We sell servo drives to builders of packaging and handling machines, directly and as spares by post. They need an AC servo motor for small vertical and horizontal axes. It must hold its load when the supply fails, and know its position at switch-on, even after a year on a shelf. One cable from the drive carries everything. Fitters replace motors in cramped machines, so wrong connection must be impossible and the cable must be able to leave in different directions. Machines are washed down. We expect to sell 10,000 a year.

| Item | Target or limit |
|---|---|
| Continuous output | 200 W at 3000 rpm (0.637 N m), in 40 °C air on a 250 x 250 x 6 mm aluminium plate |
| Peak torque; top speed | 2.2 N m; 6000 rpm |
| Drive supply | 230 V; 1.5 A continuous, 5.6 A peak; 24 V auxiliary, down to 21.6 V |
| Holding torque, unpowered | At least 1.3 N m; shaft rocks no more than 1.5° |
| Position | At least 17 bits a turn over 3000 turns; no battery |
| Shaft load | 245 N radial at mid-length, 88 N axial |
| Bearing life | 20,000 h at 3000 rpm under those loads |
| Machine interface | 60 mm square flange; pilot 50 h7, 3 mm high; four M5 screws on a 70 mm circle, driven from the motor's side |
| Shaft | 14 h6, ending 30 mm from the face; 5 x 5 x 20 key; M4 end thread |
| Cable interface | M17 plug, nine contacts; direction adjustable through 270° |
| Length behind mounting face | 145 mm, cable facing the shaft end |
| Height above shaft axis | 95 mm |
| Mass | 2 kg |
| Protection | IP67, except where the shaft emerges |

**Design reasoning**

## What the shaft and the drive ask

The drive fixes the current, so the motor needs 0.637 / 1.5 = 0.42 N m/A when warm, plus something for losses. At 6000 rpm its voltage must stay under 230 V.

The radial load acts 16 mm in front of the face. With bearing centres 6.5 and 85.7 mm behind it, the front bearing carries 245 x 101.7 / 79.2 = 315 N and the rear one 70 N. The brake, encoder and motor must share 145 mm.

## Fitting a brake into a 60 mm motor

| Choice | Taken | Set aside |
|---|---|---|
| Winding | One coil on each tooth; end turns 4.65 mm high | Distributed coils cross each other. At perhaps 12 mm an end they add about 15 mm, leaving under 3 mm of the length limit |
| Brake's place | Between rotor and rear bearing | Behind the bearing, the span falls to about 51 mm, the front load rises to about 353 N, and lining dust lies beside the encoder |
| Phase leads | Out through the frame's top, then a short outside lead to the connector | Inside, only 0.8 mm remains beside the 48 mm brake for 1.2 mm leads, and the housing spigot has 1.4 mm of wall under its seal groove |
| Main frame | Extruded | Cast with 1.5° draft, its 64 mm would lean by 1.7 mm a side |

The brake reaches forward from the rear plate into the frame, so its own housing is only 8 mm long. The notched corners stay open along the body and let a key reach the M5 screws.

## Torque from 1.5 A

Twelve slots and ten magnets suit single-tooth coils. The core is 25.9 mm long with 4.2 mm teeth. At 1.5 T, a tooth carries 4.2 x 25.9 x 1.5 = 163 µWb. Four coils of 74 turns link 0.0466 Wb after a distribution factor of 0.966, which gives 1.5 x 5 x 0.0466 x √2 = about 0.49 N m/A cold.

Warm magnets and leakage at the core's ends take about 8 %, leaving 0.45. Then 1.5 A gives 0.68 N m, or about 0.65 after 0.025 N m of losses. That margin is thin. At 6000 rpm the same linkage gives about 180 V between phases.

Wire of 0.355 mm fills 63 % of the room beside a needle's lane. A phase has about 4 ohms, so copper loss is 3 x 1.5² x 4 = 27 W cold. The core is shrunk into the aluminium frame to carry this heat away, and a 3 mm pin takes its torque.

The wrapped rotor measures 31.4 mm in a 32.2 mm bore, leaving 0.4 mm of air.

## Holding without current

Six springs, each compressed 3.6 mm at 7.46 N/mm, press with 161 N. Two friction faces at 17.25 mm mean radius hold 2 x 0.35 x 161 x 0.01725 = 1.94 N m. At a friction of 0.28 they still hold 1.56, or 1.51 once the lining has worn by 0.1 mm.

At 21.6 V and 120 °C, the coil's 75 ohms become 104, so 1380 turns give 285 ampere-turns. I estimate 300 N of pull across a new gap of 0.13 mm and 184 N at the wear limit of 0.2 mm. Both exceed the springs, but need a test.

## Two bearings, one of them fixed

A 6202 floats in front against a 60 N wave washer. At 7.8 kN capacity, 315 N gives about 84,000 h. The fixed 6001 behind also takes 88 + 60 N axially. Its equivalent load is 0.56 x 70 + 1.7 x 148 = 291 N, which at 5.4 kN gives about 35,000 h.

The 6001 stands 0.2 mm out of its seat, so the retainer clamps its outer ring. This keeps end play away from the encoder. Shaft bending at the front bearing is 245 x 22.5 / 331 = 17 MPa. Even tripled for notches, that is 51 MPa, against about 250 that C45 endures in rotating bending.

## Position without a battery

I buy a 35 mm optical encoder with 20 bits a turn and a gear counter for 4096 turns. A flat on the shaft drives its hub. A slotted spring tether lets the case follow run-out but stops it turning.

## One connector, two lead routes

The bought M17 connector swivels 330° on a junction housing above the encoder. Brake and encoder leads rise directly into it. The main earth ends on a screw in the junction housing. The phases and a second earth use the outside lead to a four-pin plug on the frame. One pin stands out of the square, so the plug fits only one way, and the longer earth pin makes first.

The phase leads inside are cast in resin, clear of the brake. Loops in the signal leads let their inline plug be drawn up out of the encoder cover and parted once the junction housing is lifted.

## Pieces for 10,000 motors

| Pieces | Material | Process and its demand |
|---|---|---|
| Flange, brake housing, rear plate, encoder cover, junction housing | Aluminium A380 | Die cast: draft, even walls, at least 0.3 mm of stock where machined |
| Frame | Aluminium 6063-T6 | Extruded with a lead duct, then bored and milled |
| Stator and rotor sheets | M270-35A | Stamped, 74 each |
| Coil formers, brake bobbin | PPS-GF40 | Moulded: draft |
| Shaft | Steel C45 | Turned, milled, ground |
| Yoke | Mild steel S235 | Turned, milled |
| Pressure and brake cover plates | Mild steel S235 | Blanked, ground flat |
| Friction disc | Bakelite | Hot pressed, faces turned |
| Brake hub | Sintered steel | Pressed with its teeth, bore ground |
| Brake springs | Spring steel | Coiled |
| Spacers | 11SMnPb30 | Turned, ends ground |
| Shield and retainer; tether | DX51D; stainless 301 | Stamped flat |
| Balance rings | Brass C260 | Stamped |
| Connection board | FR4 | Etched, four layers |
| Plug seat and body; gland nut | PBT-GF30 V0; PA6-GF30 V0 | Moulded; body and nut then threaded |
| Grommet | NBR | Moulded |

Magnets, wire, encoder, connector, bearings, seals and screws are bought.

## Closing it up, and opening it again

1. Wind the stator, shrink it into the frame, solder its leads to the plug seat and pot it, then add the brake housing.
2. Build the brake on the rear plate. Slide it over the rotor's hub with 24 V on its coil, so that the disc is free to find the teeth.
3. Fit the rear bearing and retainer. Guide the frame over the rotor, then add front bearing and flange. Four M3 x 80 screws clamp the housings.
4. Fit encoder and cover, mate the inline plug, and screw on the junction housing and power plug.

The encoder comes out from behind. Changing the lining means pulling and renewing the rear bearing. That would suit a brake that only holds, but this one must also stop an axis that is moving when the supply fails. The buyer has yet to give the loads and the number of such stops; the lining's heat and wear must be worked out from them before release.

## Against the brief

| Target | Verdict |
|---|---|
| 200 W continuous | To be tested: about 0.65 N m; winding estimated at 99 °C |
| 2.2 N m peak | To be tested: about 2.3 after saturation |
| 6000 rpm on 230 V | Not shown: about 180 V without current; the drop across the winding's resistance and inductance must be added, then running tested |
| Holding 1.3 N m | Met by calculation, 1.5 at the low friction with a worn lining |
| Release at 21.6 V | To be tested, worn and hot |
| Rock 1.5° | Met as drawn, about 1°: 0.7 at the disc's teeth, 0.3 at the guides; tolerances and wear must fit in the other 0.5 |
| Position | Met: 20 bits, 4096 turns, no battery |
| Shaft loads, 20,000 h | Met for bearing fatigue, 35,000 h; grease life to be tested |
| Machine and shaft interfaces | Met: 60 mm flange, 50 x 3 mm pilot, 5.5 mm holes for M5 on 70 mm; 14 mm shaft, 30 mm long, with its key and M4 thread |
| Cable | Met: M17, nine contacts, keyed, 330° |
| Length 145 mm | Met, 127.5 |
| Height 95 mm | Met, 29 + 24 + 29.8 = 82.8 |
| Mass 2 kg | Met, under 1.7 |
| IP67 | To be tested; the shaft opening has no lip seal |

Three limits remain. Turned sideways, the connector reaches 4 mm beyond the flange. An M5 head tightened to 4 kN presses the flange with 151 MPa, close to A380's yield. Each screw needs a 10 mm washer, which brings this to 73 MPa; the washers aren't in the model yet. There is no temperature sensor: the drive must protect the winding by calculation, and the buyer has still to confirm that it can.

design.py (build123d, millimetres) builds the pieces and their assembly, and ends with product, the parts list, where each made piece names the folder of its shop programs. Its other words: bodies: what moves as one, the first standing still; joins: how the copies of a body hold; joints: a tree, each at 0 in the pose drawn; holds_by: the pair that keeps a setting, or hand, or load; stops: copies that meet at the end of a range; couples: gears, screws, belts and cables; springs: their two ends; cables: drawn only; order: each copy with the way it comes from, and how far; show: about six seconds of the product at work; stands: false if it is held, hung or bolted down; mounted: what a wall, door or bench holds; in_place: wound, tied or threaded where it sits; carries: the load of its use; yearly: how many are made in a year; spec: the ratings, loads, sizes and flows of such a product; drives: what moves each axis; tools: tool points with their payload. Part 1 of 3:

FILE: design.py
"""AC servo motor: 60 mm frame, 200 W at 3000 rpm, with holding brake, absolute encoder and one hybrid connector.

Pieces on the shaft's axis are built along z, which runs back from the shaft end, with y up. Pieces on top of the motor are built upright.
"""

import math

from build123d import *


# ---- Outline of the housing
SIDE = 60
NOTCH_AT, NOTCH_R, LOBE_R = 19.5, 5.25, 2  # corner notches, which let a key reach the mounting screws
CLEAR = 45  # a radius outside all corners
STOCK, DRAFT = 0.6, 1.5  # machining stock and outside draft of the die castings
CORE_DRAFT = 3
LEAD_IN = 0.4

# ---- Lengths of the housing, and their stations behind the mounting face
FLANGE_T, FRAME_L, HOUSING_T, PLATE_T, COVER_L = 8, 64, 8, 6, 41.5
Z_FRAME = FLANGE_T
Z_HOUSING = Z_FRAME + FRAME_L
Z_PLATE = Z_HOUSING + HOUSING_T
Z_COVER = Z_PLATE + PLATE_T
SEAM, FINE_SEAM = 0.8, 0.4  # chamfers at the joint lines

# ---- Spigots, each with an O-ring of 1 mm cord
FRAME_FIT, COVER_FIT = 54, 47
SPIGOT_L, SPIGOT_PLAY, RECESS_L = 3.5, 0.04, 3.7
GROOVE_AT, GROOVE_W, GROOVE_DEEP, CORD = 0.8, 1.4, 0.78, 1

# ---- Screws and dowels of the housing
M2_CLEAR, M25_CLEAR, M3_CLEAR = 2.2, 2.8, 3.4
TIES = [(x, y) for x in (26, -26) for y in (15, -15)]
TIE_L, TIE_HOLE, TIE_HEAD_D, TIE_HEAD_DEEP, TIE_THREAD = 80, 3.5, 6, 3.1, 6.6
COVER_SCREWS = [(x, y) for x in (16, -16) for y in (26, -26)]
DOWEL_AT, DOWEL_D, DOWEL_DEEP, DOWEL_IN = (11.5, -27), 2, 3.8, 3
SHORT_DOWEL, LONG_DOWEL = 6, 20
DOWEL_CLEAR = 2.1  # in flange, brake housing and cover, which their spigots centre and the dowel only clocks

# ---- Front flange: servo flange 60, pilot 50 h7, four M5 clearance holes (ISO 273 medium) on PCD 70
MOUNT_PCD, MOUNT_HOLE, EAR_T, EAR_R = 70, 5.5, 6, 5.25
MOUNT_HOLES = [(x * MOUNT_PCD / 8**0.5, y * MOUNT_PCD / 8**0.5) for x in (1, -1) for y in (1, -1)]
PILOT_D, PILOT_H = 50, 3
POCKET_RADII, POCKET_RIB, POCKET_RIBS, POCKET_DEEP = (20.5, 23.5), 7, range(45, 360, 90), 2.8
EYE_D, EYE_DEEP, LIP_D = 22.4, 1, 18.4
BACK_POCKET_RADII, BACK_RIB, BACK_RIBS, BACK_FLOOR = (20.2, 23.4), 2.5, range(0, 360, 45), 3

# ---- Bearings: bore, outside, width
FRONT_BEARING, REAR_BEARING = (15, 35, 11), (12, 28, 8)  # 6202 floats, 6001 is fixed
FRONT_JOURNAL, REAR_JOURNAL = FRONT_BEARING[0] + 0.01, REAR_BEARING[0] + 0.01  # m5
Z_WASHER, WASHER_H, WASHER_T, WASHER_RADII = -0.7, 1.7, 0.4, (14.5, 17.3)  # at its working height, where it gives 60 N
Z_FRONT_BEARING = Z_WASHER + WASHER_H
SHIELD_D, SHIELD_BORE, SHIELD_T = 27.8, 17.8, 0.5
BEARING_NIP = 0.2  # the fixed bearing stands out of its seat, so that the retainer clamps even a ring that is 0.12 narrow
PLATE_END = PLATE_T + SPIGOT_L
Z_PLATE_END = Z_PLATE + PLATE_END
Z_RETAINER = Z_PLATE_END + BEARING_NIP
Z_REAR_BEARING = Z_RETAINER - REAR_BEARING[2]
Z_YOKE_BACK = Z_REAR_BEARING - SHIELD_T

# ---- Stator: 12 slots; 74 turns of 0.355 wire on each tooth give 0.49 N m/A, 4 ohms a phase and 176 V at 6000 rpm.
# A needle of 1.2 winds them in six layers. Clear of its lane, a coil side has 14.7 mm2, which the enamelled wire fills to 63 %
SLOTS, SHEET_T, SHEETS = 12, 0.35, 74
STACK = SHEETS * SHEET_T
Z_CORE = 17.8
Z_CORE_END = Z_CORE + STACK
CORE_D, CORE_BORE = FRAME_FIT + 0.1, 32.2  # shrunk in at 200 C; in a seat of 54 +0.02 it is still 0.02 tight at 120 C
# A pin, pressed with sealant into the frame's underside, clocks the core and takes its torque
CORE_KEY_D, CORE_KEY_L, CORE_KEY_TIGHT, CORE_KEY_PLAY, Z_CORE_KEY = 3, 4, 0.03, 0.05, 30
TOOTH_W, TOOTH_TIP, SLOT_BACK, SLOT_MOUTH, NEEDLE_LANE = 4.2, 17, 24, 2, 1.4
PAPER_T, PAPER_PLAY, LINER_OUT = 0.25, 0.025, 2  # the slot liners stand out of the core at both ends
LINING = PAPER_T + 2 * PAPER_PLAY
FORMER_D, FORMER_H, FORMER_CAP, FORMER_CHEEK, FORMER_DRAFT = 51.6, 4.8, 2.4, 0.85, 0.6
PEG_D, PEG_H, PEG_R, PEGS, PEG_HOLE = 1.4, 2, 24.8, 3, 1.5
COIL_IN, COIL_OUT, COIL_EYE, COIL_END = TOOTH_TIP + 2 * LINING, SLOT_BACK - LINING, TOOTH_W / 2 + LINING, 4.65
TERMINALS, TERMINAL_D, TERMINAL_L, TERMINAL_IN, TERMINAL_TIGHT, TERMINAL_HOLE = [(24.6, 1.3), (24.6, -1.3)], 0.7, 5, 2.2, 0.04, 1
TERMINAL_BAY, WIRE_D = (5.2, 1.4), 0.4  # the former's wall is cut down where the wire is wrapped
BOARD_D, BOARD_BORE, BOARD_T = FORMER_D, 33, 1
Z_BOARD = Z_CORE_END + FORMER_H
PHASE_R, PHASE_ANGLES, PHASE_HOLE = 24.8, (99, 105, 111), 0.9
EARTH_R, EARTH_ANGLE, EARTH_PIN_D, EARTH_PIN_L, EARTH_PIN_IN, EARTH_HOLE, EARTH_NOTCH = 25.8, 129, 1, 12, 6.3, 0.93, 2.6
RESIN_SKIN, RESIN_CAP, RESIN_DUCT_R, CORE_LEAD_D, EARTH_LEAD_D = 0.6, 1.2, 24.4, 1.2, 1.6
Z_STATOR_END = Z_BOARD + BOARD_T + RESIN_CAP
END_BORE, WALL_BORE, DUCT_ANGLES = 53.2, 49.6, (92, 134)  # the frame round the board and round the brake, and its duct for the leads

# ---- Rotor: 10 surface magnets
POLES, ROTOR_CORE_D, MAGNET_D, MAGNET_W, MAGNET_L, WRAP_T, BOND = 10, 26, 31, 7, 25.8, 0.2, 0.03
RIB_W, RIB_H = 0.9, 0.6
RING_D, RING_T = 30, 3
CORE_SEAT, TAB_W, TAB_FLOOR = 17, 3, 7.7

# ---- Shaft: 14 h6
SHAFT_D, SHAFT_OUT, SHAFT_CHAMFER, Z_JOURNAL = 14, 30, 0.5, -2.5
END_THREAD, END_THREAD_L = 4, 12
KEY_W, KEY_L, KEY_DEEP, KEY_TIGHT, Z_KEY, KEY_TURN = 5, 20, 3, 0.03, -16, -45
COLLAR_D, HUB_SEAT, NECK_D, STUB_D, STUB_FLAT, STUB_THREAD_L = 20, 15.03, 14, 8, 3.4, 8
Z_COLLAR = Z_FRONT_BEARING + FRONT_BEARING[2]
Z_RING = Z_CORE - RING_T
Z_HUB, Z_NECK, Z_STUB, Z_SHAFT_END = 50.5, 57.6, 93, 100.5
CLIP_GROOVE, CLIP_SLOT, CLIP_T = 11.5, 1.1, 1  # DIN 471 12 x 1

# ---- Brake: six springs of 27 N on two faces at 17.3 mm hold 1.95 N m at the lining's least friction of 0.35, and 1.55 at 0.28.
# At 21.6 V and 120 C the coil has 285 ampere-turns: it pulls 300 N across the widest new gap of 0.13, and 184 N across the wear limit of 0.2
BRAKE_D, BRAKE_BORE, YOKE_L, YOKE_PLAY = 48, 15, 20, 0.04
COIL_RADII, COIL_DEEP = (12.2, 18.4), 16
BRAKE_R, BRAKE_SCREW_ANGLES, BRAKE_THREAD, SPRING_ANGLES = 21.25, (30, 150, 270), 6, range(0, 360, 60)
YOKE_SCREW_R, YOKE_SCREW_ANGLES, YOKE_THREAD = 20.3, (60, 120, 240, 300), 5.5
SPRING_D, SPRING_WIRE, SPRING_COILS, SPRING_FREE, SPRING_HOLE, SPRING_DEEP = 3.8, 0.7, 11, 15.7, 4, 12
AIR_GAP, PRESSURE_T, DISC_T, BRAKE_COVER_T, BRAKE_COVER_BORE = 0.1, 3.3, 3.1, 1.8, 23
PRESSURE_D, PRESSURE_BORE, GUIDE_W = 47.5, 15.6, 5.1
SPACER_D, SPACER_BORE, SPACER_L = 5, 3.2, AIR_GAP + PRESSURE_T + DISC_T
DISC_D, LINING_BORE, DISC_RELIEF = 37, 32, 0.3
HUB_BORE, HUB_L, SPLINES, SPLINE_ROOT, SPLINE_TIP, SPLINE_W, SPLINE_R = 15, 6.8, 12, 19, 21.6, (3, 2), 0.4
SPLINE_PLAY, SPLINE_LEAD = 0.04, 0.6  # with the guides' play the braked shaft rocks 1 degree; both splines have a lead-in
PUNCH_FLAT = 0.15  # at the foot of a pressed chamfer
BOBBIN_WALL, BOBBIN_L, BOBBIN_PLAY, BOBBIN_DRAFT = 0.95, 15.8, 0.1, 0.5
BRAKE_LEAD_R, BRAKE_LEAD_HOLE, PLATE_LEAD_HOLE, SLEEVE_D, SLEEVE_BORE, SLEEVE_L = 16.8, 3, 3.6, 2.9, 2.3, 14
Z_YOKE = Z_YOKE_BACK - YOKE_L
Z_PRESSURE = Z_YOKE - AIR_GAP - PRESSURE_T
Z_DISC = Z_PRESSURE - DISC_T
Z_BRAKE_COVER = Z_DISC - BRAKE_COVER_T

# ---- Rear plate and what it carries
YOKE_SEAT, PLATE_POCKET_RADII, PLATE_POCKET_FLOOR, PLATE_RIB = Z_YOKE_BACK - Z_PLATE, (16.5, 22.3), 4.2, 5.4
RETAINER_D, RETAINER_BORE, RETAINER_T, RETAINER_R, RETAINER_ANGLES, RETAINER_EAR = 30.4, 23, 1.5, 19, (30, 150, 270), 6.2
TETHER_R, TETHER_T, TETHER_BORE, TETHER_EAR, TETHER_NECK, TETHER_HOLD = 20, 0.3, 13, 5.2, 3, 12.8
TETHER_W, TETHER_ARM, TETHER_SLOT, TETHER_SLOT_L = 33, 0.7, 0.8, (26.8, 21.2)
Z_TETHER = Z_PLATE_END + SPACER_L

# ---- Encoder
ENCODER_D, ENCODER_WALL, ENCODER_FOOT, ENCODER_L = 35, 1.3, 1, 16
Z_ENCODER = Z_TETHER + TETHER_T + ENCODER_FOOT
ENCODER_HUB_D, ENCODER_HUB_ENDS, ENCODER_BOARD_T = 12, (-3.8, 14.2), 1.2
CODE_DISC = (26, 7.5, 0.8)
DECK_AT, GEAR_AT, GEAR_T, GEAR_MODULE, GEAR_PIN = 9.8, 11.2, 2.5, 0.35, 2
CENTRE_TEETH, COUNTER_GEARS = 31, {27: 30, 28: 270, 29: 150}  # teeth: angle; no two share a factor, so they repeat after 21924 turns
SOCKET_H, SOCKET_Y, ENCODER_PLUG_TOP = 3.4, (9, 14), 17

# ---- Encoder cover
COVER_T, COVER_OUT, COVER_IN, COVER_END, COVER_EDGE = 4.5, (25.3, 24.7), (23, 22), 2.7, 1.5
PEDESTAL_W, PEDESTAL_TOP, PEDESTAL_DRAFT = 26.3, 29, 0.8
OPENING, GASKET, GASKET_CORD, GASKET_GROOVE = 15, (21.9, 21.4, 4.4), 1.5, (2, 1.15)  # the cord's middle line; its groove squeezes it by 23 %

# ---- Junction housing
Z_JUNCTION, JUNCTION_FOOT = 110, SIDE / 2 + PEDESTAL_TOP
JUNCTION, JUNCTION_H, JUNCTION_R = (25.8, 24.4), 24, 1.8
FOOT_L, FOOT_H, FOOT_GAP, FOOT_HOLE, FOOT_THREAD = 35, 5, 11.4, 3.2, 6.5
FOOT_SCREWS = [(x, y) for x in (9.2, -9.2) for y in (14.9, -14.9)]
ROOM, ROOM_CORNER, ROOF_T, ROOF_BORE, ROOF_THREAD, LINER_WALL, LINER_SEAT = (19.4, 18.8), 3.8, 3, 13, 7.5, 0.7, 14.5
EARTH_SCREW_AT, EARTH_BOSS, EARTH_CORNER, EARTH_FACE, EARTH_THREAD = (6.2, 5.9, 15), 10.6, 3.2, (6.1, 0.3), 6.3
LUG_T, LUG_REACH, LUG_H, EARTH_WASHER = 0.5, 4.6, 6, (3.2, 6, 0.4)
INLINE, INLINE_FOOT, INLINE_MOUTH, INLINE_IN, INLINE_OUT, INLINE_PITCH = (9.4, 4, 8), 2.5, (7.8, 2.8), 4, 2.5, 1.5
LOOP_R, LOOP_ANGLES, LOOP_NEST, LEAD_BEND = 20.3, (30, 55, 80), 3.5, 3.05  # the spare length of the brake's and the encoder's leads
SIGNAL_LANES = [(0.5, -4.5), (-1.5, -4.5), (-3, -3.5), (-3.5, -2), (-3, -1)]  # their places in the connector's column
GROMMET_W, GROMMET_H, GROMMET_LIP, GROMMET_NECK, GROMMET_SQUEEZE, GROMMET_HOLE, GROMMET_HOLE_AT = 11, 16.8, 1, 8.4, 0.45, 5.3, 6.5
GROMMET_SILL, GROMMET_BARB = 2, 0.8  # the wall goes on under the grommet, so that the gasket bears on metal all round
JUNCTION_WALL = (JUNCTION[1] - ROOM[1]) / 2
LEAD_D = 5.6

# ---- Angled connector, M17 x 1
BASE, BASE_T, BASE_SCREWS = 24, 4.5, [(x, y) for x in (9.4, -9.4) for y in (9.4, -9.4)]
BASE_SEAL = (16, 1.5)
COLUMN_D, COLUMN_FOOT, SWIVEL_D, SWIVEL_RANGE = 20.8, 7.8, 15.5, 165
NOSE_H, NOSE_Y, NOSE_D, NOSE_BORE, NOSE_THREAD, NOSE_COLLAR, NOSE_L = 18.2, -34, 15.2, 13.9, 17, 19.6, 13.5
NOSE_SEAL, NOSE_SEAL_AT = (15.5, 1.5), 10.2
SHELL_ROWS = [(NOSE_Y + NOSE_L, 18.4, 9, 27.4, 9.1, 9.1), (-9, 19.3, 7.9, 28.6, 5.7, 3.5),
              (3, 20, 7.9, 29.8, 2.2, 3)]  # y, width, bottom, top, upper and lower radius
CAP_SCREW_AT = (0, 6.8, 27.8)
CAP_SEAM, CAP_SEAM_W, CAP_SEAM_FLOOR = [(-6, 8.5), (-3.9, 10), (-3.5, 15.5), (3, 22.5)], 0.3, 9.4  # where the back cap meets the shell, on both flanks
BASE_RIB = (1, 0.2)
INSERT_AT, INSERT_L, WELL_DEEP = 0.2, 14, 7
POWER_CONTACTS = [(-3.3, 1.7), (0, 0), (3.3, 1.7), (0, 4.7)]  # U, V, W, earth
SIGNAL_CONTACTS = [(4.6 * math.sin(math.radians(a)), -4.6 * math.cos(math.radians(a))) for a in (-70, -35, 0, 35, 70)]  # brake, brake, link, link, shield
CONTACT_END = 16.5

# ---- Power plug
PLUG_X, Z_PLUG = 7.6, 58.3
PLUG_FOOT, PLUG_FOOT_R, SEAT_T, PLUG_FOOT_T = (24, 17.6), 1.5, 2.2, 2.8
PLUG_SCREWS = [(x, y) for x in (10, -10) for y in (5.8, -5.8)]  # set in, so that their threads stay clear of the frame's room for the board
PLUG_W, PLUG_Y, PLUG_H, PLUG_LID, PLUG_DRAFT = 15.4, (-7, 5.5), 11.4, 0.7, 1
GLAND_H, GLAND_COLLAR = 6.3, 12.4
GLAND_THREAD, GLAND_PITCH, NECK_Y, NECK_THREAD_L, NECK_BORE = 9, 0.75, (7, 12.9), 2.7, 5.9
NUT_D, NUT_L, NUT_Y, NUT_END, NUT_RIBS, NUT_RIB_H = 12.4, 9, 7.3, 1, 24, 0.35
BUSH_D, BUSH_L = 8.1, 2.8  # squeezed to 2.4 in the nut's bore, it closes on the lead
WINDOW_D, SEAT_SPIGOT, SEAT_SEAL, PLUG_SEAL, FACE_GROOVE = 11, 2, 12, 10, 0.8
SEAT_SCREWS, SEAT_SINK, SEAT_PEG_AT, SEAT_PEG = [(9.3, 0), (-9.3, 0)], 4.7, (-9.3, 3.2), (1.5, 1.5)  # the peg lets the seat on one way only
PHASE_PINS, PLUG_EARTH = [(-2.2, -2.2), (-2.2, 2.2), (2.2, -2.2)], (3, 1.8)  # U, V, W; earth stands out of the square
PINS = [*PHASE_PINS, PLUG_EARTH]
PIN_D, PIN_TAIL, PIN_TIP, EARTH_TIP, PIN_COLLAR = 1, 5.3, 6.5, 7.7, (1.6, 0.5)  # earth makes first
BARRIER, BARRIER_W, BARRIER_H = (8.6, 7.2), 0.9, 2  # ribs between the pins, for 4 mm of creepage
PLUG_ROOM, PLUG_ROOM_H, PLUG_KEY = (9.6, 8.4, 3.9), 9.6, (1.6, 3.3, 3)  # the key rib's width, its face before the centre, and its lower end


# ---------------------------------------------------------------- shared sketches and contours
def polar(radius, angle):
    return radius * math.cos(math.radians(angle)), radius * math.sin(math.radians(angle))


def half_section(points):
    """Half a turned section, from (radius, z) points; a third number rounds that corner."""
    with BuildSketch(Plane.XZ) as section:
        with BuildLine():
            Polyline(*[p[:2] for p in points], close=True)
        make_face()
        for r, z, rounding in [p for p in points if len(p) == 3]:
            fillet(section.vertices().sort_by_distance((r, z, 0))[0], rounding)
    return section.sketch


def ring_section(inner, outer, z0, z1):
    return half_section([(inner, z0), (outer, z0), (outer, z1), (inner, z1)])


def spigot(fit, z, way):
    """A spigot for a bore of diameter fit, from its root at z to its tip, with the O-ring's groove and a lead-in."""
    r = (fit - SPIGOT_PLAY) / 2
    steps = [(0, 0), (0, GROOVE_AT), (GROOVE_DEEP, GROOVE_AT), (GROOVE_DEEP, GROOVE_AT + GROOVE_W), (0, GROOVE_AT + GROOVE_W),
             (0, SPIGOT_L - LEAD_IN), (LEAD_IN, SPIGOT_L)]
    return [(r - inward, z + way * along) for inward, along in steps]


def seat(d, mouth, floor):
    """A bore from its chamfered mouth to its floor."""
    return [(d / 2 + LEAD_IN, mouth), (d / 2, mouth + math.copysign(LEAD_IN, floor - mouth)), (d / 2, floor)]


def lean(depth, angle=CORE_DRAFT):
    return depth * math.tan(math.radians(angle))


def drafted(sketch, height, angle, rounding):
    """A level sketch drawn up or down by height, its walls leaning in by angle and its far edges rounded."""
    way = Vector(0, 0, math.copysign(1, height))
    with BuildPart() as body:
        extrude(sketch, amount=abs(height), dir=way)
    leaning = [s.draft(s.faces().filter_by(Plane.XY, reverse=True), Plane(sketch.center(), z_dir=way), angle) for s in body.solids()]
    return [s.fillet(rounding, s.faces().sort_by(Axis((0, 0, 0), way))[-1].edges()) for s in leaning]


def notched_square(z=0):
    """The housing's outline."""
    with BuildSketch(Plane.XY.offset(z)) as outline:
        Rectangle(SIDE, SIDE)
        with GridLocations(2 * SIDE, 2 * SIDE, 2, 2):
            RectangleRounded(2 * (SIDE - NOTCH_AT), 2 * (SIDE - NOTCH_AT), NOTCH_R, mode=Mode.SUBTRACT)
        fillet([v for v in outline.vertices() if max(abs(v.X), abs(v.Y)) > SIDE / 2 - 0.01 and min(abs(v.X), abs(v.Y)) > NOTCH_AT - 0.01], LOBE_R)
    return outline.sketch


def arc_pockets(z, radii, rib, angles, corner):
    """Pockets on a ring, parted by straight ribs at those angles."""
    with BuildSketch(Plane.XY.offset(z)) as pockets:
        Circle(radii[1])
        Circle(radii[0], mode=Mode.SUBTRACT)
        with Locations(*[Rot(0, 0, a) * Pos(sum(radii) / 2, 0) for a in angles]):
            Rectangle(10, rib, mode=Mode.SUBTRACT)
        fillet(pockets.vertices().filter_by(lambda v: abs(v.Y) > 0.01), corner)
    return pockets.sketch


def cast_plate(thickness, seam):
    """A plate of the housing as cast: widest at the parting behind it, with a chamfer at the joint line in front."""
    with BuildPart() as plate:
        extrude(notched_square(thickness + STOCK), amount=seam - thickness - STOCK, taper=DRAFT)
        extrude(plate.faces().sort_by(Axis.Z)[0], amount=seam, taper=45)
        extrude(plate.faces().sort_by(Axis.Z)[0], amount=STOCK, taper=10)
    return plate.part


def arch(width, height, y):
    """An upright outline with a round top, facing -y."""
    with BuildSketch(Plane.XZ.offset(-y)) as outline:
        Rectangle(width, height - width / 2, align=(Align.CENTER, Align.MIN))
        with Locations((0, height - width / 2)):
            Circle(width / 2)
        split(bisect_by=Plane.XZ, keep=Keep.BOTTOM)
    return outline.sketch


def bent(corners, radius):
    """Straight runs between corners, joined by bends of that radius: (corner's number, point, direction) wherever a run or a bend ends."""
    corners = [Vector(*c) for c in corners]
    ways = [(b - a).normalized() for a, b in zip(corners, corners[1:])]
    stops = [(0, corners[0], ways[0])]
    for k, (corner, before, after) in enumerate(zip(corners[1:], ways, ways[1:]), 1):
        reach = radius * math.tan(math.radians(before.get_angle(after)) / 2)
        stops += [(k, corner - before * reach, before), (k, corner + after * reach, after)]
    return stops + [(len(ways), corners[-1], ways[-1])]


# ---------------------------------------------------------------- housing
FLANGE_FRONT = [(CLEAR, 0), (PILOT_D / 2, 0), (PILOT_D / 2, LEAD_IN - PILOT_H), (PILOT_D / 2 - LEAD_IN, -PILOT_H)]
FLANGE_EYE = [(EYE_D / 2, -PILOT_H), (EYE_D / 2, EYE_DEEP - PILOT_H), (LIP_D / 2, EYE_DEEP - PILOT_H)]
FLANGE_BORE = seat(FRONT_BEARING[1], FLANGE_T + SPIGOT_L, Z_WASHER) + [(LIP_D / 2, Z_WASHER)]
FLANGE_BACK = [(CLEAR, FLANGE_T)] + spigot(FRAME_FIT, FLANGE_T, 1)


def flange_casting():
    front, back, bore, lip = -PILOT_H - STOCK, FLANGE_T + SPIGOT_L + STOCK, FRONT_BEARING[1] / 2 - 0.3, LIP_D / 2 - STOCK
    pilot, ring = PILOT_D / 2 + STOCK, FRAME_FIT / 2 + STOCK
    with BuildPart() as casting:
        with BuildSketch(Plane.XY.offset(-STOCK)):
            RectangleRounded(SIDE, SIDE, EAR_R)
        extrude(amount=EAR_T + STOCK, taper=DRAFT)
        extrude(notched_square(-STOCK), amount=FLANGE_T + 2 * STOCK, taper=DRAFT)
        revolve(half_section([(0, front), (pilot - lean(PILOT_H), front), (pilot, -STOCK), (ring, FLANGE_T), (ring - lean(SPIGOT_L), back), (0, back)]), Axis.Z)
        revolve(half_section([(0, front), (lip + lean(PILOT_H), front), (lip, -STOCK), (lip + lean(STOCK), Z_WASHER + STOCK),
                              (bore - lean(back, 2.4), Z_WASHER + STOCK, 0.8), (bore, back), (0, back)]), Axis.Z, mode=Mode.SUBTRACT)
        add(drafted(arc_pockets(front, POCKET_RADII, POCKET_RIB, POCKET_RIBS, 0.8), POCKET_DEEP + STOCK, CORE_DRAFT + 1, 0.5), mode=Mode.SUBTRACT)
        add(drafted(arc_pockets(back, BACK_POCKET_RADII, BACK_RIB, BACK_RIBS, 1.4), BACK_FLOOR - back, CORE_DRAFT, 0.7), mode=Mode.SUBTRACT)
    return casting.part


def make_front_flange():
    with BuildPart() as flange:
        add(flange_casting())
        revolve(half_section(FLANGE_FRONT + FLANGE_EYE + FLANGE_BORE[::-1] + FLANGE_BACK[::-1]), Axis.Z, mode=Mode.INTERSECT)
        with Locations(*MOUNT_HOLES):
            Hole(MOUNT_HOLE / 2)
        with Locations(Plane.XY.offset(FLANGE_T)):
            with Locations(*TIES):
                Hole(1.5, TIE_THREAD)
            with Locations(DOWEL_AT):
                Hole(DOWEL_CLEAR / 2, DOWEL_DEEP)
    return flange.part


FRAME_STEPS = [(END_BORE, Z_CORE_END), (END_BORE, Z_STATOR_END), (WALL_BORE, Z_STATOR_END)]
FRAME_BORE = seat(FRAME_FIT, 0, Z_CORE_END - Z_FRAME) + [(d / 2, z - Z_FRAME) for d, z in FRAME_STEPS]
FRAME_RECESS = seat(FRAME_FIT, FRAME_L, FRAME_L - RECESS_L) + [(WALL_BORE / 2, FRAME_L - RECESS_L)]
FRAME_TOP = Plane((-PLUG_X, SIDE / 2, Z_PLUG - Z_FRAME), x_dir=(-1, 0, 0), z_dir=(0, 1, 0))
FRAME_BOTTOM = Plane((0, -SIDE / 2, Z_CORE_KEY - Z_FRAME), x_dir=(1, 0, 0), z_dir=(0, -1, 0))
PLUG_THREAD, SEAT_PEG_HOLE = 4.2, (1.6, 2)  # blind in a wall of 5.3


def frame_hollow():
    """The extrusion's hole, with the duct that takes the stator's leads past the brake."""
    with BuildSketch() as hollow:
        Polygon((0, 0), *[polar(CLEAR, a) for a in DUCT_ANGLES], align=None)
        Circle(END_BORE / 2 - 0.05, mode=Mode.INTERSECT)
        Circle(WALL_BORE / 2)
        fillet(hollow.vertices().filter_by(lambda v: v.Y > 1), 0.6)
    return hollow.sketch


def make_stator_frame():
    with BuildPart() as frame:
        extrude(notched_square(), amount=FRAME_L)
        chamfer(frame.faces().sort_by(Axis.Z)[-1].edges(), SEAM)
        extrude(frame_hollow(), amount=FRAME_L, mode=Mode.SUBTRACT)
        for bore in (FRAME_BORE, FRAME_RECESS):
            revolve(half_section([(0, bore[0][1]), *bore, (0, bore[-1][1])]), Axis.Z, mode=Mode.SUBTRACT)
        with Locations(*TIES):
            Hole(TIE_HOLE / 2)
        with Locations((*DOWEL_AT, 0), (*DOWEL_AT, FRAME_L)):
            Hole(DOWEL_D / 2, DOWEL_DEEP)
        with Locations(FRAME_TOP):
            Hole(WINDOW_D / 2, SIDE / 4)  # for the phase leads
            with Locations(*PLUG_SCREWS, *SEAT_SCREWS):
                Hole(1, PLUG_THREAD)
            with Locations(SEAT_PEG_AT):
                Hole(SEAT_PEG_HOLE[0] / 2, SEAT_PEG_HOLE[1])
        with Locations(FRAME_BOTTOM):
            Hole((CORE_KEY_D - CORE_KEY_TIGHT) / 2, CORE_KEY_L)
    return frame.part


HOUSING_FRONT = [(CLEAR, 0)] + spigot(FRAME_FIT, 0, -1)
HOUSING_BORE = seat(WALL_BORE, -SPIGOT_L, HOUSING_T - RECESS_L)
HOUSING_RECESS = seat(FRAME_FIT, HOUSING_T, HOUSING_T - RECESS_L)


def housing_casting():
    front, back, step = -SPIGOT_L - STOCK, HOUSING_T + STOCK, HOUSING_T - RECESS_L + STOCK
    ring, bore, recess = FRAME_FIT / 2 + STOCK, WALL_BORE / 2 - 0.3, FRAME_FIT / 2 - 0.4
    with BuildPart() as casting:
        add(cast_plate(HOUSING_T, SEAM))
        revolve(half_section([(0, front), (ring - lean(SPIGOT_L), front), (ring, 0), (0, 0)]), Axis.Z)
        revolve(half_section([(0, front), (bore, front), (bore - lean(step - front, 3.2), step), (recess - lean(4, 5), step, 0.8), (recess, back), (0, back)]),
                Axis.Z, mode=Mode.SUBTRACT)
    return casting.part


def make_brake_housing():
    with BuildPart() as housing:
        add(housing_casting())
        revolve(half_section(HOUSING_FRONT + HOUSING_BORE + HOUSING_RECESS[::-1] + [(CLEAR, HOUSING_T)]), Axis.Z, mode=Mode.INTERSECT)
        with Locations(*TIES):
            Hole(M3_CLEAR / 2)
        with Locations(DOWEL_AT):
            Hole(DOWEL_CLEAR / 2)
    return housing.part


PLATE_FRONT = [(CLEAR, 0)] + spigot(FRAME_FIT, 0, -1)
PLATE_SEAT = seat(BRAKE_D + YOKE_PLAY, -SPIGOT_L, YOKE_SEAT)
PLATE_BORE = seat(REAR_BEARING[1], PLATE_END, YOKE_SEAT)
PLATE_BACK = [(CLEAR, PLATE_T)] + spigot(COVER_FIT, PLATE_T, 1)
PLATE_M25 = [polar(RETAINER_R, a) for a in RETAINER_ANGLES] + [(TETHER_R, 0), (-TETHER_R, 0)]
YOKE_SCREWS = [polar(YOKE_SCREW_R, a) for a in YOKE_SCREW_ANGLES]


def plate_casting():
    front, back, floor = -SPIGOT_L - STOCK, PLATE_END + STOCK, YOKE_SEAT - STOCK
    ring, boss, yoke, bore = FRAME_FIT / 2 + STOCK, COVER_FIT / 2 + STOCK, BRAKE_D / 2 - 0.3, REAR_BEARING[1] / 2 - 0.3
    with BuildPart() as casting:
        add(cast_plate(PLATE_T, FINE_SEAM))
        revolve(half_section([(0, front), (ring - lean(SPIGOT_L), front), (ring, 0), (boss, PLATE_T), (boss - lean(SPIGOT_L), back), (0, back)]), Axis.Z)
        revolve(half_section([(0, front), (yoke, front), (yoke - lean(floor - front, 4.5), floor, 0.8), (bore - lean(back - floor, 3.2), floor), (bore, back), (0, back)]),
                Axis.Z, mode=Mode.SUBTRACT)
        add(drafted(arc_pockets(floor, PLATE_POCKET_RADII, PLATE_RIB, (*YOKE_SCREW_ANGLES, 90), 1.3), PLATE_POCKET_FLOOR - floor, 5, 0.7), mode=Mode.SUBTRACT)
    return casting.part


def make_rear_plate():
    """The brake is screwed to its front, and the yoke's back is the shoulder of the fixed bearing: without those screws the plate slides off."""
    with BuildPart() as plate:
        add(plate_casting())
        revolve(half_section(PLATE_FRONT + PLATE_SEAT + PLATE_BORE[::-1] + PLATE_BACK[::-1]), Axis.Z, mode=Mode.INTERSECT)
        with Locations(Plane.XY.offset(PLATE_T)):
            with Locations(*TIES):
                CounterBoreHole(M3_CLEAR / 2, TIE_HEAD_D / 2, TIE_HEAD_DEEP)
        with Locations(*COVER_SCREWS):
            Hole(1.5)
        with Locations(*PLATE_M25):
            Hole(1.25)
        with Locations(*YOKE_SCREWS):
            Hole(M25_CLEAR / 2)
        with Locations(DOWEL_AT):
            Hole(DOWEL_D / 2)
        with Locations((0, BRAKE_LEAD_R)):
            Hole(PLATE_LEAD_HOLE / 2)  # in line with the yoke's
    return plate.part


COVER_BORE = seat(COVER_FIT, 0, RECESS_L) + [(COVER_IN[1], RECESS_L)]
PEDESTAL = Plane((0, PEDESTAL_TOP, Z_JUNCTION - Z_COVER), x_dir=(-1, 0, 0), z_dir=(0, 1, 0))
COVER_DOWEL_DEEP = 3.3
RELIEF_D, RELIEF_DEEP, RELIEF_OUT = 8, 13.5, 3.25  # room in the cast wall for the tether's ears, spacers and screws
RELIEFS = [(side * (TETHER_R + RELIEF_OUT - RELIEF_D / 2), 0) for side in (1, -1)]


def cover_room():
    with BuildPart() as room:
        revolve(half_section([(0, -STOCK), (COVER_IN[0], -STOCK), (COVER_IN[1], COVER_L - COVER_END), (0, COVER_L - COVER_END)]), Axis.Z)
        fillet(room.edges().filter_by(GeomType.CIRCLE).sort_by(Axis.Z)[-1], 1)
    return room.part


def cover_opening(above=2):
    """The way for the leads, up through the pedestal."""
    with BuildPart() as opening:
        with BuildSketch(PEDESTAL.offset(-11)):
            RectangleRounded(OPENING - 2 * lean(11), OPENING - 2 * lean(11), 2.5)
        extrude(amount=11 + above, taper=-CORE_DRAFT)
    return opening.part


def cover_casting():
    with BuildPart() as casting:
        extrude(notched_square(-STOCK), amount=COVER_T + STOCK - FINE_SEAM, taper=DRAFT)
        extrude(casting.faces().sort_by(Axis.Z)[-1], amount=FINE_SEAM, taper=45)
        with BuildSketch(Plane.XZ) as cup:
            Polygon((0, COVER_T), (COVER_OUT[0] + 1, COVER_T), (COVER_OUT[0], COVER_T + 1), (COVER_OUT[1], COVER_L), (0, COVER_L), align=None)
            fillet(cup.vertices().group_by(Axis.Y)[-1].sort_by(Axis.X)[-1], COVER_EDGE)
        revolve(axis=Axis.Z)
        with BuildSketch(Plane.XY.offset(COVER_T - 1)):
            with Locations((0, PEDESTAL_TOP + 0.8)):
                Rectangle(PEDESTAL_W, 14, align=(Align.CENTER, Align.MAX))
        extrude(amount=COVER_L - COVER_T + 1, taper=PEDESTAL_DRAFT)
        add([cover_room(), cover_opening()], mode=Mode.SUBTRACT)
    return casting.part


def gasket_line(grow=0):
    """The middle line of the junction housing's seal, or one that lies so far outside it."""
    return GASKET[0] + 2 * grow, GASKET[1] + 2 * grow, GASKET[2] + grow


def make_encoder_cover():
    with BuildPart() as cover:
        add(cover_casting())
        revolve(half_section([(CLEAR, 0), *COVER_BORE, (0, RECESS_L), (0, COVER_L + 1), (CLEAR, COVER_L + 1)]), Axis.Z, mode=Mode.INTERSECT)
        with Locations((0, PEDESTAL_TOP, COVER_T)):
            Box(SIDE, 5, COVER_L, align=(Align.CENTER, Align.MIN, Align.MIN), mode=Mode.SUBTRACT)
        with BuildSketch(PEDESTAL):
            RectangleRounded(*gasket_line(GASKET_GROOVE[0] / 2))
            RectangleRounded(*gasket_line(-GASKET_GROOVE[0] / 2), mode=Mode.SUBTRACT)
        extrude(amount=-GASKET_GROOVE[1], mode=Mode.SUBTRACT)
        with Locations(PEDESTAL):
            with Locations(*FOOT_SCREWS):
                Hole(1.5, FOOT_THREAD)
        with Locations(*COVER_SCREWS):
            Hole(M3_CLEAR / 2)
        with Locations(DOWEL_AT):
            Hole(DOWEL_CLEAR / 2, COVER_DOWEL_DEEP)
        with Locations(*RELIEFS):
            Hole(RELIEF_D / 2, RELIEF_DEEP)
    return cover.part


def junction_room(boss):
    """Its corners stand for the connector's screws; the rear right one is the earth screw's boss."""
    with BuildSketch(Plane.XY.offset(-STOCK)) as room:
        Rectangle(*ROOM)
        chamfer(room.vertices().filter_by(lambda v: min(v.X, v.Y) < 0), ROOM_CORNER)
        *others, corner = room.vertices().sort_by(lambda v: v.X + v.Y)
        if boss:
            chamfer(corner, EARTH_BOSS)
            fillet(room.vertices(), 1.5)
        else:
            fillet(others, 1.5)
            fillet(room.vertices().sort_by(lambda v: v.X + v.Y)[-1], EARTH_CORNER)
    return room.sketch


def junction_casting():
    with BuildPart() as casting:
        with BuildSketch(Plane.XY.offset(-STOCK)):
            RectangleRounded(*JUNCTION, JUNCTION_R)
        extrude(amount=JUNCTION_H + 2 * STOCK, taper=DRAFT)
        with BuildSketch(Plane.XY.offset(-STOCK)):
            with GridLocations((JUNCTION[0] + FOOT_GAP) / 2, 0, 2, 1):
                RectangleRounded((JUNCTION[0] - FOOT_GAP) / 2, FOOT_L, 0.8)
        extrude(amount=FOOT_H + STOCK, taper=DRAFT)
        extrude(junction_room(False), amount=EARTH_SCREW_AT[2] - EARTH_FACE[1] + STOCK, taper=DRAFT, mode=Mode.SUBTRACT)
        extrude(junction_room(True), amount=JUNCTION_H - ROOF_T + STOCK, taper=DRAFT, mode=Mode.SUBTRACT)
        with Locations((0, 0, JUNCTION_H - ROOF_T)):
            Cone(ROOF_BORE / 2 - STOCK, ROOF_BORE / 2 - STOCK + lean(ROOF_T + STOCK, 5), ROOF_T + STOCK,
                 align=(Align.CENTER, Align.CENTER, Align.MIN), mode=Mode.SUBTRACT)
        extrude(grommet_window(1 - ROOM[1] / 2), amount=JUNCTION_WALL + 2, dir=(0, -1, 0), mode=Mode.SUBTRACT)
    return casting.part


def grommet_window(y, grow=0):
    foot, top = GROMMET_SILL - grow, GROMMET_H - (GROMMET_W - GROMMET_NECK) / 2 + grow
    with BuildSketch(Plane.XZ.offset(-y)) as window:
        with Locations((0, foot)):
            Rectangle(GROMMET_NECK + 2 * grow, top - foot, align=(Align.CENTER, Align.MIN))
        fillet(window.vertices().group_by(Axis.Y)[0], 2 + grow)
        fillet(window.vertices().group_by(Axis.Y)[-1], 4 + grow)
    return window.sketch


def make_junction_housing():
    with BuildPart() as housing:
        add(junction_casting())
        Box(SIDE, SIDE, JUNCTION_H, align=(Align.CENTER, Align.CENTER, Align.MIN), mode=Mode.INTERSECT)
        with Locations(*FOOT_SCREWS):
            Hole(FOOT_HOLE / 2, FOOT_H + 1)
        with Locations(*[(x, y, JUNCTION_H) for x, y in BASE_SCREWS]):
            Hole(1.25, ROOF_THREAD)
        with Locations((0, 0, JUNCTION_H)):
            CounterBoreHole(ROOF_BORE / 2, LINER_SEAT / 2, LINER_WALL, ROOF_T + 1)
        with Locations(Plane(EARTH_SCREW_AT, z_dir=(0, 0, -1))):
            Cylinder(EARTH_FACE[0] / 2, 1, align=(Align.CENTER, Align.CENTER, Align.MIN), mode=Mode.SUBTRACT)  # a bare face for the earth lugs
            Hole(1.5, EARTH_THREAD)
    return housing.part


def make_lead_bush():
    """Lines the roof's bore, where the leads twist as the connector swivels; the connector's base shuts its flange in."""
    r, inner, flange = ROOF_BORE / 2 - 0.1, ROOF_BORE / 2 - 0.1 - LINER_WALL, LINER_SEAT / 2 - 0.1
    with BuildPart() as bush:
        revolve(half_section([(inner, 0.1 - LINER_WALL), (inner, -ROOF_T - 0.5, 0.3), (r - 0.2, -ROOF_T - 0.5), (r, -ROOF_T), (r, -LINER_WALL),
                              (flange, -LINER_WALL), (flange, -0.05), (inner + 0.3, -0.05)]), Axis.Z)
    return bush.part


def make_junction_gasket():
    """An O-ring as it lies in its groove."""
    with BuildPart() as gasket:
        with BuildSketch(Plane.XZ) as cord:
            with Locations((GASKET[0] / 2, 0)):
                Circle(GASKET_CORD / 2)
        with BuildSketch(mode=Mode.PRIVATE) as line:
            RectangleRounded(*gasket_line())
        sweep(cord.sketch, line.sketch.wire())
    return gasket.part


def make_grommet():
    """Pushed into the junction housing's front wall, which lies from y = 0 to its thickness, until the tapered barb springs out behind it."""
    with BuildPart() as grommet:
        extrude(arch(GROMMET_W, GROMMET_H, 0), amount=GROMMET_LIP, dir=(0, -1, 0))
        extrude(grommet_window(0, GROMMET_SQUEEZE), amount=JUNCTION_WALL, dir=(0, 1, 0))
        loft([grommet_window(JUNCTION_WALL, GROMMET_BARB), grommet_window(JUNCTION_WALL + 2 * GROMMET_BARB)])
        with Locations(Location((0, 0, GROMMET_HOLE_AT), (90, 0, 0))):
            Hole(GROMMET_HOLE / 2)
    return grommet.part


# ---------------------------------------------------------------- stator
def slot_edge(x, gap=0):
    """Half the width of a tooth's sector at x along the tooth, less a gap to its neighbour."""
    half = math.pi / SLOTS
    return x * math.tan(half) - gap / math.cos(half)


def across_slot(side):
    """Points on the tooth on +x, mirrored to the next tooth, in the opposite order."""
    return [polar(math.hypot(x, y), 360 / SLOTS - math.degrees(math.atan2(y, x))) for x, y in side[::-1]]


def slot_wall(inset=0):
    """The wall of the slot that follows the tooth on +x, from tip to tip, or a line that lies so far inside it."""
    tip, flank, back = TOOTH_TIP + inset, TOOTH_W / 2 + inset, SLOT_BACK - inset
    side = [(tip, slot_edge(tip, SLOT_MOUTH / 2)), (tip, flank), (back, flank)]
    return side + [(back, slot_edge(back))] + across_slot(side)


def slot_corners():
    """That slot with its mouth."""
    mouth = [(CORE_BORE / 2 - 1.5, slot_edge(CORE_BORE / 2 - 1.5, SLOT_MOUTH / 2))]
    return mouth + slot_wall() + across_slot(mouth)


def stator_outline():
    """One ring, whose teeth are wound by a needle through the slots' mouths."""
    with BuildSketch() as outline:
        Circle(CORE_D / 2)
        Circle(CORE_BORE / 2, mode=Mode.SUBTRACT)
        with PolarLocations(0, SLOTS):
            Polygon(*slot_corners()[::-1], align=None, mode=Mode.SUBTRACT)
        with Locations((0, CORE_KEY_L + 2 * CORE_KEY_PLAY - SIDE / 2)):
            RectangleRounded(CORE_KEY_D + CORE_KEY_PLAY, CORE_KEY_L, 0.3, align=(Align.CENTER, Align.MAX), mode=Mode.SUBTRACT)  # keyway, behind a tooth
        with PolarLocations(PEG_R, PEGS):
            Circle(PEG_HOLE / 2, mode=Mode.SUBTRACT)  # for the formers
        with Locations(polar(EARTH_R, EARTH_ANGLE)):
            Circle(EARTH_HOLE / 2, mode=Mode.SUBTRACT)  # for the earth pin
    return outline.sketch


def make_stator_lamination():
    with BuildPart() as lamination:
        extrude(stator_outline(), amount=SHEET_T)
    return lamination.part


def make_slot_liner():
    """One unbroken sheet from tooth tip to tooth tip; z = 0 is the core's front."""
    with BuildPart() as liner:
        with BuildSketch(Plane.XY.offset(-LINER_OUT)):
            Polygon(*slot_wall(PAPER_PLAY), *slot_wall(PAPER_PLAY + PAPER_T)[::-1], align=None)
        extrude(amount=STACK + 2 * LINER_OUT, dir=(0, 0, 1))
    return liner.part


def make_slot_wedge():
    """Folded to a T and pushed in after winding: its wings lap the liner and shut the mouth, and its doubled web parts the two coils."""
    under, over = TOOTH_TIP + LINING, TOOTH_TIP + LINING + PAPER_T
    side = [(under, COIL_EYE), (over, COIL_EYE), (over, slot_edge(over, PAPER_T)), (COIL_OUT - PAPER_PLAY, slot_edge(COIL_OUT - PAPER_PLAY, PAPER_T))]
    with BuildPart() as wedge:
        with BuildSketch(Plane.XY.offset(-COIL_END)):
            Polygon((under, slot_edge(under)), *side, *across_slot(side), align=None)
        extrude(amount=STACK + 2 * COIL_END, dir=(0, 0, 1))
    return wedge.part


def make_coil_former():
    """An end ring on the core's face at z = 0: on each tooth a saddle between the liners, an inner cheek, and two holes for terminal pins."""
    r, cheek, (bay_w, bay_deep) = FORMER_D / 2, TOOTH_TIP - FORMER_CHEEK, TERMINAL_BAY
    with BuildPart() as former:
        revolve(half_section([(0, 0), (r, 0), (r - lean(FORMER_H, FORMER_DRAFT), FORMER_H), (0, FORMER_H)]), Axis.Z)
        with BuildSketch(Plane.XY.offset(FORMER_H)):
            RegularPolygon(SLOT_BACK + lean(FORMER_H, FORMER_DRAFT), SLOTS, major_radius=False, rotation=180 / SLOTS)
        extrude(amount=-FORMER_H, taper=FORMER_DRAFT, mode=Mode.SUBTRACT)
        with BuildSketch():
            with PolarLocations(0, SLOTS):
                with Locations((cheek, 0)):
                    Rectangle(FORMER_CHEEK, 2 * slot_edge(cheek, SLOT_MOUTH / 2), align=(Align.MIN, Align.CENTER))
                with Locations((COIL_IN - 0.5, 0), (COIL_OUT + 0.5, 0)):
                    Rectangle(1, TOOTH_W - 0.2)  # ribs that keep the end turns in line with the slot's
        extrude(amount=FORMER_H, taper=FORMER_DRAFT)
        with BuildSketch(Plane.YZ.offset(TOOTH_TIP - 0.3), mode=Mode.PRIVATE) as saddle:
            Rectangle(TOOTH_W, FORMER_CAP, align=(Align.CENTER, Align.MIN))
            fillet(saddle.vertices().group_by(Axis.Y)[-1], 0.7)
        bar = extrude(saddle.sketch, amount=SLOT_BACK - TOOTH_TIP + 0.6, mode=Mode.PRIVATE)
        with PolarLocations(0, SLOTS):
            add(bar)
            with Locations((SLOT_BACK, 0, FORMER_H)):
                Box(5, bay_w, 2 * bay_deep, mode=Mode.SUBTRACT)
            with Locations(*[(x, y, FORMER_H - bay_deep) for x, y in TERMINALS]):
                Hole((TERMINAL_D - TERMINAL_TIGHT) / 2, TERMINAL_IN)
        with PolarLocations(PEG_R, PEGS):
            Cone(PEG_D / 2 - 0.1, PEG_D / 2, PEG_H, align=(Align.CENTER, Align.CENTER, Align.MAX))
        with Locations(polar(EARTH_R, EARTH_ANGLE)):
            Cone(EARTH_PIN_D / 2 + 0.08, EARTH_PIN_D / 2 + 0.15, FORMER_H, align=(Align.CENTER, Align.CENTER, Align.MIN), mode=Mode.SUBTRACT)
    return former.part


def coil_outline(x, half_width, over, radius):
    with BuildSketch(Plane.YZ.offset(x)) as outline:
        with Locations((0, STACK / 2)):
            RectangleRounded(2 * half_width, STACK + 2 * over, radius)
    return outline.sketch

def make_coil():
    """Its start and its finish are each wrapped three times round a terminal pin."""
    wrap = STACK + FORMER_H - TERMINAL_BAY[1] / 2
    with BuildPart() as coil:
        loft([coil_outline(x, slot_edge(x, NEEDLE_LANE / 2), COIL_END, 2.6) for x in (COIL_IN, COIL_OUT)])
        extrude(coil_outline(COIL_IN, COIL_EYE, FORMER_CAP, 0.4), amount=COIL_OUT - COIL_IN, mode=Mode.SUBTRACT)
        with Locations(*[(x, y, wrap) for x, y in TERMINALS]):
            Cylinder(TERMINAL_D / 2 + WIRE_D, 3 * WIRE_D)
            Cylinder(WIRE_D / 2, 1.5, rotation=(0, -90, 0), align=(Align.CENTER, Align.CENTER, Align.MIN))
            Cylinder(TERMINAL_D / 2, 3 * WIRE_D, mode=Mode.SUBTRACT)
    return coil.part


def make_connection_board():
    with BuildPart() as board:
        with BuildSketch():
            Circle(BOARD_D / 2)
            Circle(BOARD_BORE / 2, mode=Mode.SUBTRACT)
            with Locations(Rot(0, 0, EARTH_ANGLE) * Pos(EARTH_R + 2, 0)):
                SlotCenterToCenter(4, EARTH_NOTCH, mode=Mode.SUBTRACT)
            with PolarLocations(0, SLOTS):
                with Locations(*TERMINALS):
                    Circle(TERMINAL_HOLE / 2, mode=Mode.SUBTRACT)
            with Locations(*[polar(PHASE_R, a) for a in PHASE_ANGLES]):
                Circle(PHASE_HOLE / 2, mode=Mode.SUBTRACT)
        extrude(amount=BOARD_T)
    return board.part


def stator_lead_ways():
    """The corners of U, V, W and earth in the motor: from the board and the earth pin along the duct, each to the side of its pin's tail."""
    board, duct, level, reach = Z_BOARD + BOARD_T, Z_BRAKE_COVER - 0.5, SIDE / 2 - PIN_TAIL + CORE_LEAD_D / 2, PHASE_R + 0.8
    starts = [(*polar(PHASE_R, a), board) for a in PHASE_ANGLES] + [(*polar(EARTH_R, EARTH_ANGLE), Z_CORE_END - EARTH_PIN_IN + EARTH_PIN_L)]
    bends = [[], [(*polar(reach, 106.5), duct), (-PLUG_X, level, Z_PLUG - 0.8)], [(*polar(reach - 0.1, 112), duct + 0.5)],
             [(*polar(reach, EARTH_ANGLE), duct - 1), (*polar(reach + 0.1, 118), Z_PLUG - 1)]]
    for start, between, (x, y) in zip(starts, bends, PINS):
        way, tail = [start, *between], Vector(-PLUG_X - x, level, Z_PLUG + y)
        yield [*way, tuple(tail - (tail - Vector(way[-1])).normalized() * PIN_D / 2)]


def lead_room(corners):
    stops = bent(corners, 3 * CORE_LEAD_D + 0.2)
    with BuildPart() as room:
        with BuildLine():
            for k, ((_, a, way), (_, b, _)) in enumerate(zip(stops, stops[1:])):
                add(Edge.make_tangent_arc(a, way, b) if k % 2 else Edge.make_line(a, b))
        with BuildSketch(Plane(stops[0][1], z_dir=stops[0][2])):
            Circle(CORE_LEAD_D / 2 + 0.05)
        sweep()
    return room.part


def make_encapsulation():
    """Poured under vacuum on a mandrel: round the coil ends, over the board, and along the duct into the plug's window, where it casts in the leads and the
    pins' tails and shuts out the brake's dust."""
    front, board, back, bore, rim = -FORMER_H - RESIN_SKIN, Z_BOARD - Z_CORE, Z_STATOR_END - Z_CORE, CORE_BORE / 2 + 0.05, FORMER_D / 2
    brake, end = Z_BRAKE_COVER - Z_CORE - 0.5, Z_PLUG - Z_CORE + WINDOW_D / 2 + 1.5
    window = Plane((-PLUG_X, SIDE / 2, Z_PLUG - Z_CORE), x_dir=(-1, 0, 0), z_dir=(0, 1, 0))
    with BuildPart() as resin:
        with BuildSketch(Plane.XY.offset(back)):
            Polygon((0, 0), *[polar(CLEAR, a) for a in DUCT_ANGLES], align=None)
            add(frame_hollow(), mode=Mode.INTERSECT)
        extrude(amount=end - back)
        with Locations(window):
            Cylinder(WINDOW_D / 2, SIDE / 4, align=(Align.CENTER, Align.CENTER, Align.MAX))
        revolve(half_section([(0, back), (RESIN_DUCT_R - 1.4, back), (RESIN_DUCT_R - 1.2, brake - 0.6), (RESIN_DUCT_R, brake), (RESIN_DUCT_R, end - 0.8),
                              (RESIN_DUCT_R + 0.5, end), (0, end)]), Axis.Z, mode=Mode.SUBTRACT)
        revolve(half_section([(bore, front), (FRAME_FIT / 2, front), (FRAME_FIT / 2, 0), (rim, 0), (rim, -FORMER_H), (bore, -FORMER_H)]), Axis.Z)
        revolve(half_section([(rim, STACK), (END_BORE / 2, STACK), (END_BORE / 2, back), (bore + 0.7, back), (bore, back - 0.7), (bore, board),
                              (BOARD_BORE / 2, board), (BOARD_BORE / 2, board + BOARD_T), (rim, board + BOARD_T)]), Axis.Z)  # with a lead-in for the rotor
        with BuildSketch(Plane.XY.offset(-FORMER_H)):
            with PolarLocations(bore + 0.7, SLOTS, 180 / SLOTS):
                Rectangle(1.3, SLOT_MOUTH - 0.05)
        extrude(amount=board + FORMER_H)
        with BuildSketch(Plane.XY.offset(board + BOARD_T)):
            with PolarLocations(0, SLOTS):
                with Locations(*TERMINALS):
                    Circle(TERMINAL_D / 2)
        extrude(amount=TERMINAL_L - TERMINAL_IN - TERMINAL_BAY[1] - BOARD_T, mode=Mode.SUBTRACT)
        with Locations((*polar(EARTH_R, EARTH_ANGLE), STACK)):
            Cylinder(EARTH_PIN_D / 2, EARTH_PIN_L - EARTH_PIN_IN, align=(Align.CENTER, Align.CENTER, Align.MIN), mode=Mode.SUBTRACT)
        with Locations(window):
            Cylinder(WINDOW_D / 2, SEAT_SPIGOT, align=(Align.CENTER, Align.CENTER, Align.MAX), mode=Mode.SUBTRACT)
            Cylinder(WINDOW_D / 2 - 1.05, SEAT_SPIGOT, align=(Align.CENTER, Align.CENTER, Align.MAX))
            with Locations(*PINS):
                Hole(PIN_D / 2, PIN_TAIL)
        with Locations((0, 0, -Z_CORE)):
            add([lead_room(way) for way in stator_lead_ways()], mode=Mode.SUBTRACT)
    return resin.part


# ---------------------------------------------------------------- rotor
def step_up(small, large, z, chamfer_size=0.3):
    """A shoulder that faces the shaft end."""
    return [(small / 2, z), (large / 2 - chamfer_size, z), (large / 2, z + chamfer_size)]


def step_down(large, small, z, chamfer_size=0.3):
    """A shoulder that faces the encoder."""
    return [(large / 2, z - chamfer_size), (large / 2 - chamfer_size, z), (small / 2, z)]


SHAFT_FRONT = [(SHAFT_D / 2 - SHAFT_CHAMFER, -SHAFT_OUT), (SHAFT_D / 2, SHAFT_CHAMFER - SHAFT_OUT), *step_up(SHAFT_D, FRONT_JOURNAL, Z_JOURNAL, 0.15),
               *step_up(FRONT_JOURNAL, COLLAR_D, Z_COLLAR)]
SHAFT_BACK = [*step_down(COLLAR_D, CORE_SEAT, Z_RING), *step_down(CORE_SEAT, HUB_SEAT, Z_HUB), *step_down(HUB_SEAT, NECK_D, Z_NECK),
              *step_down(NECK_D, REAR_JOURNAL, Z_REAR_BEARING, 0.2),
              *step_down(REAR_JOURNAL, STUB_D, Z_STUB), (STUB_D / 2, Z_SHAFT_END - LEAD_IN), (STUB_D / 2 - LEAD_IN, Z_SHAFT_END)]
TAB_SLOT = (Z_RING + 0.2, Z_HUB + TAB_W)
FLAT_FROM = Z_STUB + 0.3


def make_shaft():
    with BuildPart() as shaft:
        revolve(half_section([(0, -SHAFT_OUT), *SHAFT_FRONT, *SHAFT_BACK, (0, Z_SHAFT_END)]), Axis.Z)
        revolve(ring_section(CLIP_GROOVE / 2, NECK_D, Z_RETAINER, Z_RETAINER + CLIP_SLOT), Axis.Z, mode=Mode.SUBTRACT)
        with BuildSketch(Plane.YZ.offset(SHAFT_D / 2 - KEY_DEEP)):
            with Locations((0, Z_KEY)):
                SlotOverall(KEY_L, KEY_W - KEY_TIGHT, rotation=90)  # P9
        extrude(amount=KEY_W, mode=Mode.SUBTRACT)
        with BuildSketch(Plane.YZ.offset(TAB_FLOOR)):
            with Locations((0, sum(TAB_SLOT) / 2)):
                SlotOverall(TAB_SLOT[1] - TAB_SLOT[0], TAB_W, rotation=90)  # takes the tabs of the rotor core
        extrude(amount=TAB_W, mode=Mode.SUBTRACT)
        with Locations((STUB_FLAT, 0, FLAT_FROM)):
            Box(STUB_D, STUB_D, 10, align=(Align.MIN, Align.CENTER, Align.MIN), mode=Mode.SUBTRACT)  # drives the encoder
        with Locations((0, 0, -SHAFT_OUT)):
            Hole(END_THREAD / 2, END_THREAD_L)
        with Locations((0, 0, Z_SHAFT_END)):
            Hole(1.5, STUB_THREAD_L)
    return shaft.part


def rotor_outline():
    with BuildSketch() as outline:
        Circle(ROTOR_CORE_D / 2)
        with PolarLocations(ROTOR_CORE_D / 2, POLES, 180 / POLES):
            Rectangle(2 * RIB_H, RIB_W)  # ribs that space the magnets
        Circle(CORE_SEAT / 2 + BOND, mode=Mode.SUBTRACT)
        with Locations((TAB_FLOOR + 0.1, 0)):
            Rectangle(2, TAB_W - 0.1, align=(Align.MIN, Align.CENTER))
    return outline.sketch


def make_rotor_lamination():
    with BuildPart() as lamination:
        extrude(rotor_outline(), amount=SHEET_T)
    return lamination.part


def make_balance_ring():
    with BuildPart() as ring:
        revolve(ring_section(CORE_SEAT / 2 + BOND, RING_D / 2, 0, RING_T), Axis.Z)
    return ring.part


def make_magnet():
    with BuildPart() as magnet:
        with BuildSketch():
            Circle(MAGNET_D / 2)
            Circle(ROTOR_CORE_D / 2 + BOND, mode=Mode.SUBTRACT)
            Rectangle(MAGNET_D, MAGNET_W, align=(Align.MIN, Align.CENTER), mode=Mode.INTERSECT)
        extrude(amount=MAGNET_L)
    return magnet.part


def make_magnet_wrap():
    with BuildPart() as wrap:
        revolve(ring_section(MAGNET_D / 2, MAGNET_D / 2 + WRAP_T, 0, MAGNET_L), Axis.Z)
    return wrap.part


# ---------------------------------------------------------------- brake
YOKE_SPRING_SEAT = Z_YOKE + SPRING_DEEP
YOKE_OUTSIDE = [(BRAKE_D / 2 - 0.5, YOKE_L), (BRAKE_D / 2, YOKE_L - 0.5), (BRAKE_D / 2, 0)]
YOKE_INSIDE = [(BRAKE_BORE / 2 + LEAD_IN, YOKE_L), (BRAKE_BORE / 2, YOKE_L - LEAD_IN), (BRAKE_BORE / 2, 0)]


def make_brake_yoke():
    with BuildPart() as yoke:
        revolve(half_section(YOKE_OUTSIDE + YOKE_INSIDE[::-1]), Axis.Z)
        revolve(ring_section(*COIL_RADII, 0, COIL_DEEP), Axis.Z, mode=Mode.SUBTRACT)
        with Locations(*[polar(BRAKE_R, a) for a in SPRING_ANGLES]):
            Hole(SPRING_HOLE / 2, SPRING_DEEP)
        with Locations(*[polar(BRAKE_R, a) for a in BRAKE_SCREW_ANGLES]):
            Hole(1.5, BRAKE_THREAD)
        with Locations(*[(x, y, YOKE_L) for x, y in YOKE_SCREWS]):
            Hole(1.25, YOKE_THREAD)
        with Locations((0, BRAKE_LEAD_R)):
            Hole(BRAKE_LEAD_HOLE / 2)
    return yoke.part


BOBBIN_RADII = (COIL_RADII[0] + BOBBIN_PLAY, COIL_RADII[1] - BOBBIN_PLAY)
BOBBIN_TUBE = BOBBIN_RADII[0] + BOBBIN_WALL + 0.1


def bobbin_groove(radius):
    cheek = BOBBIN_WALL - lean(radius - BOBBIN_TUBE, BOBBIN_DRAFT)
    return [(radius, cheek), (BOBBIN_TUBE, BOBBIN_WALL), (BOBBIN_TUBE, BOBBIN_L - BOBBIN_WALL), (radius, BOBBIN_L - cheek)]
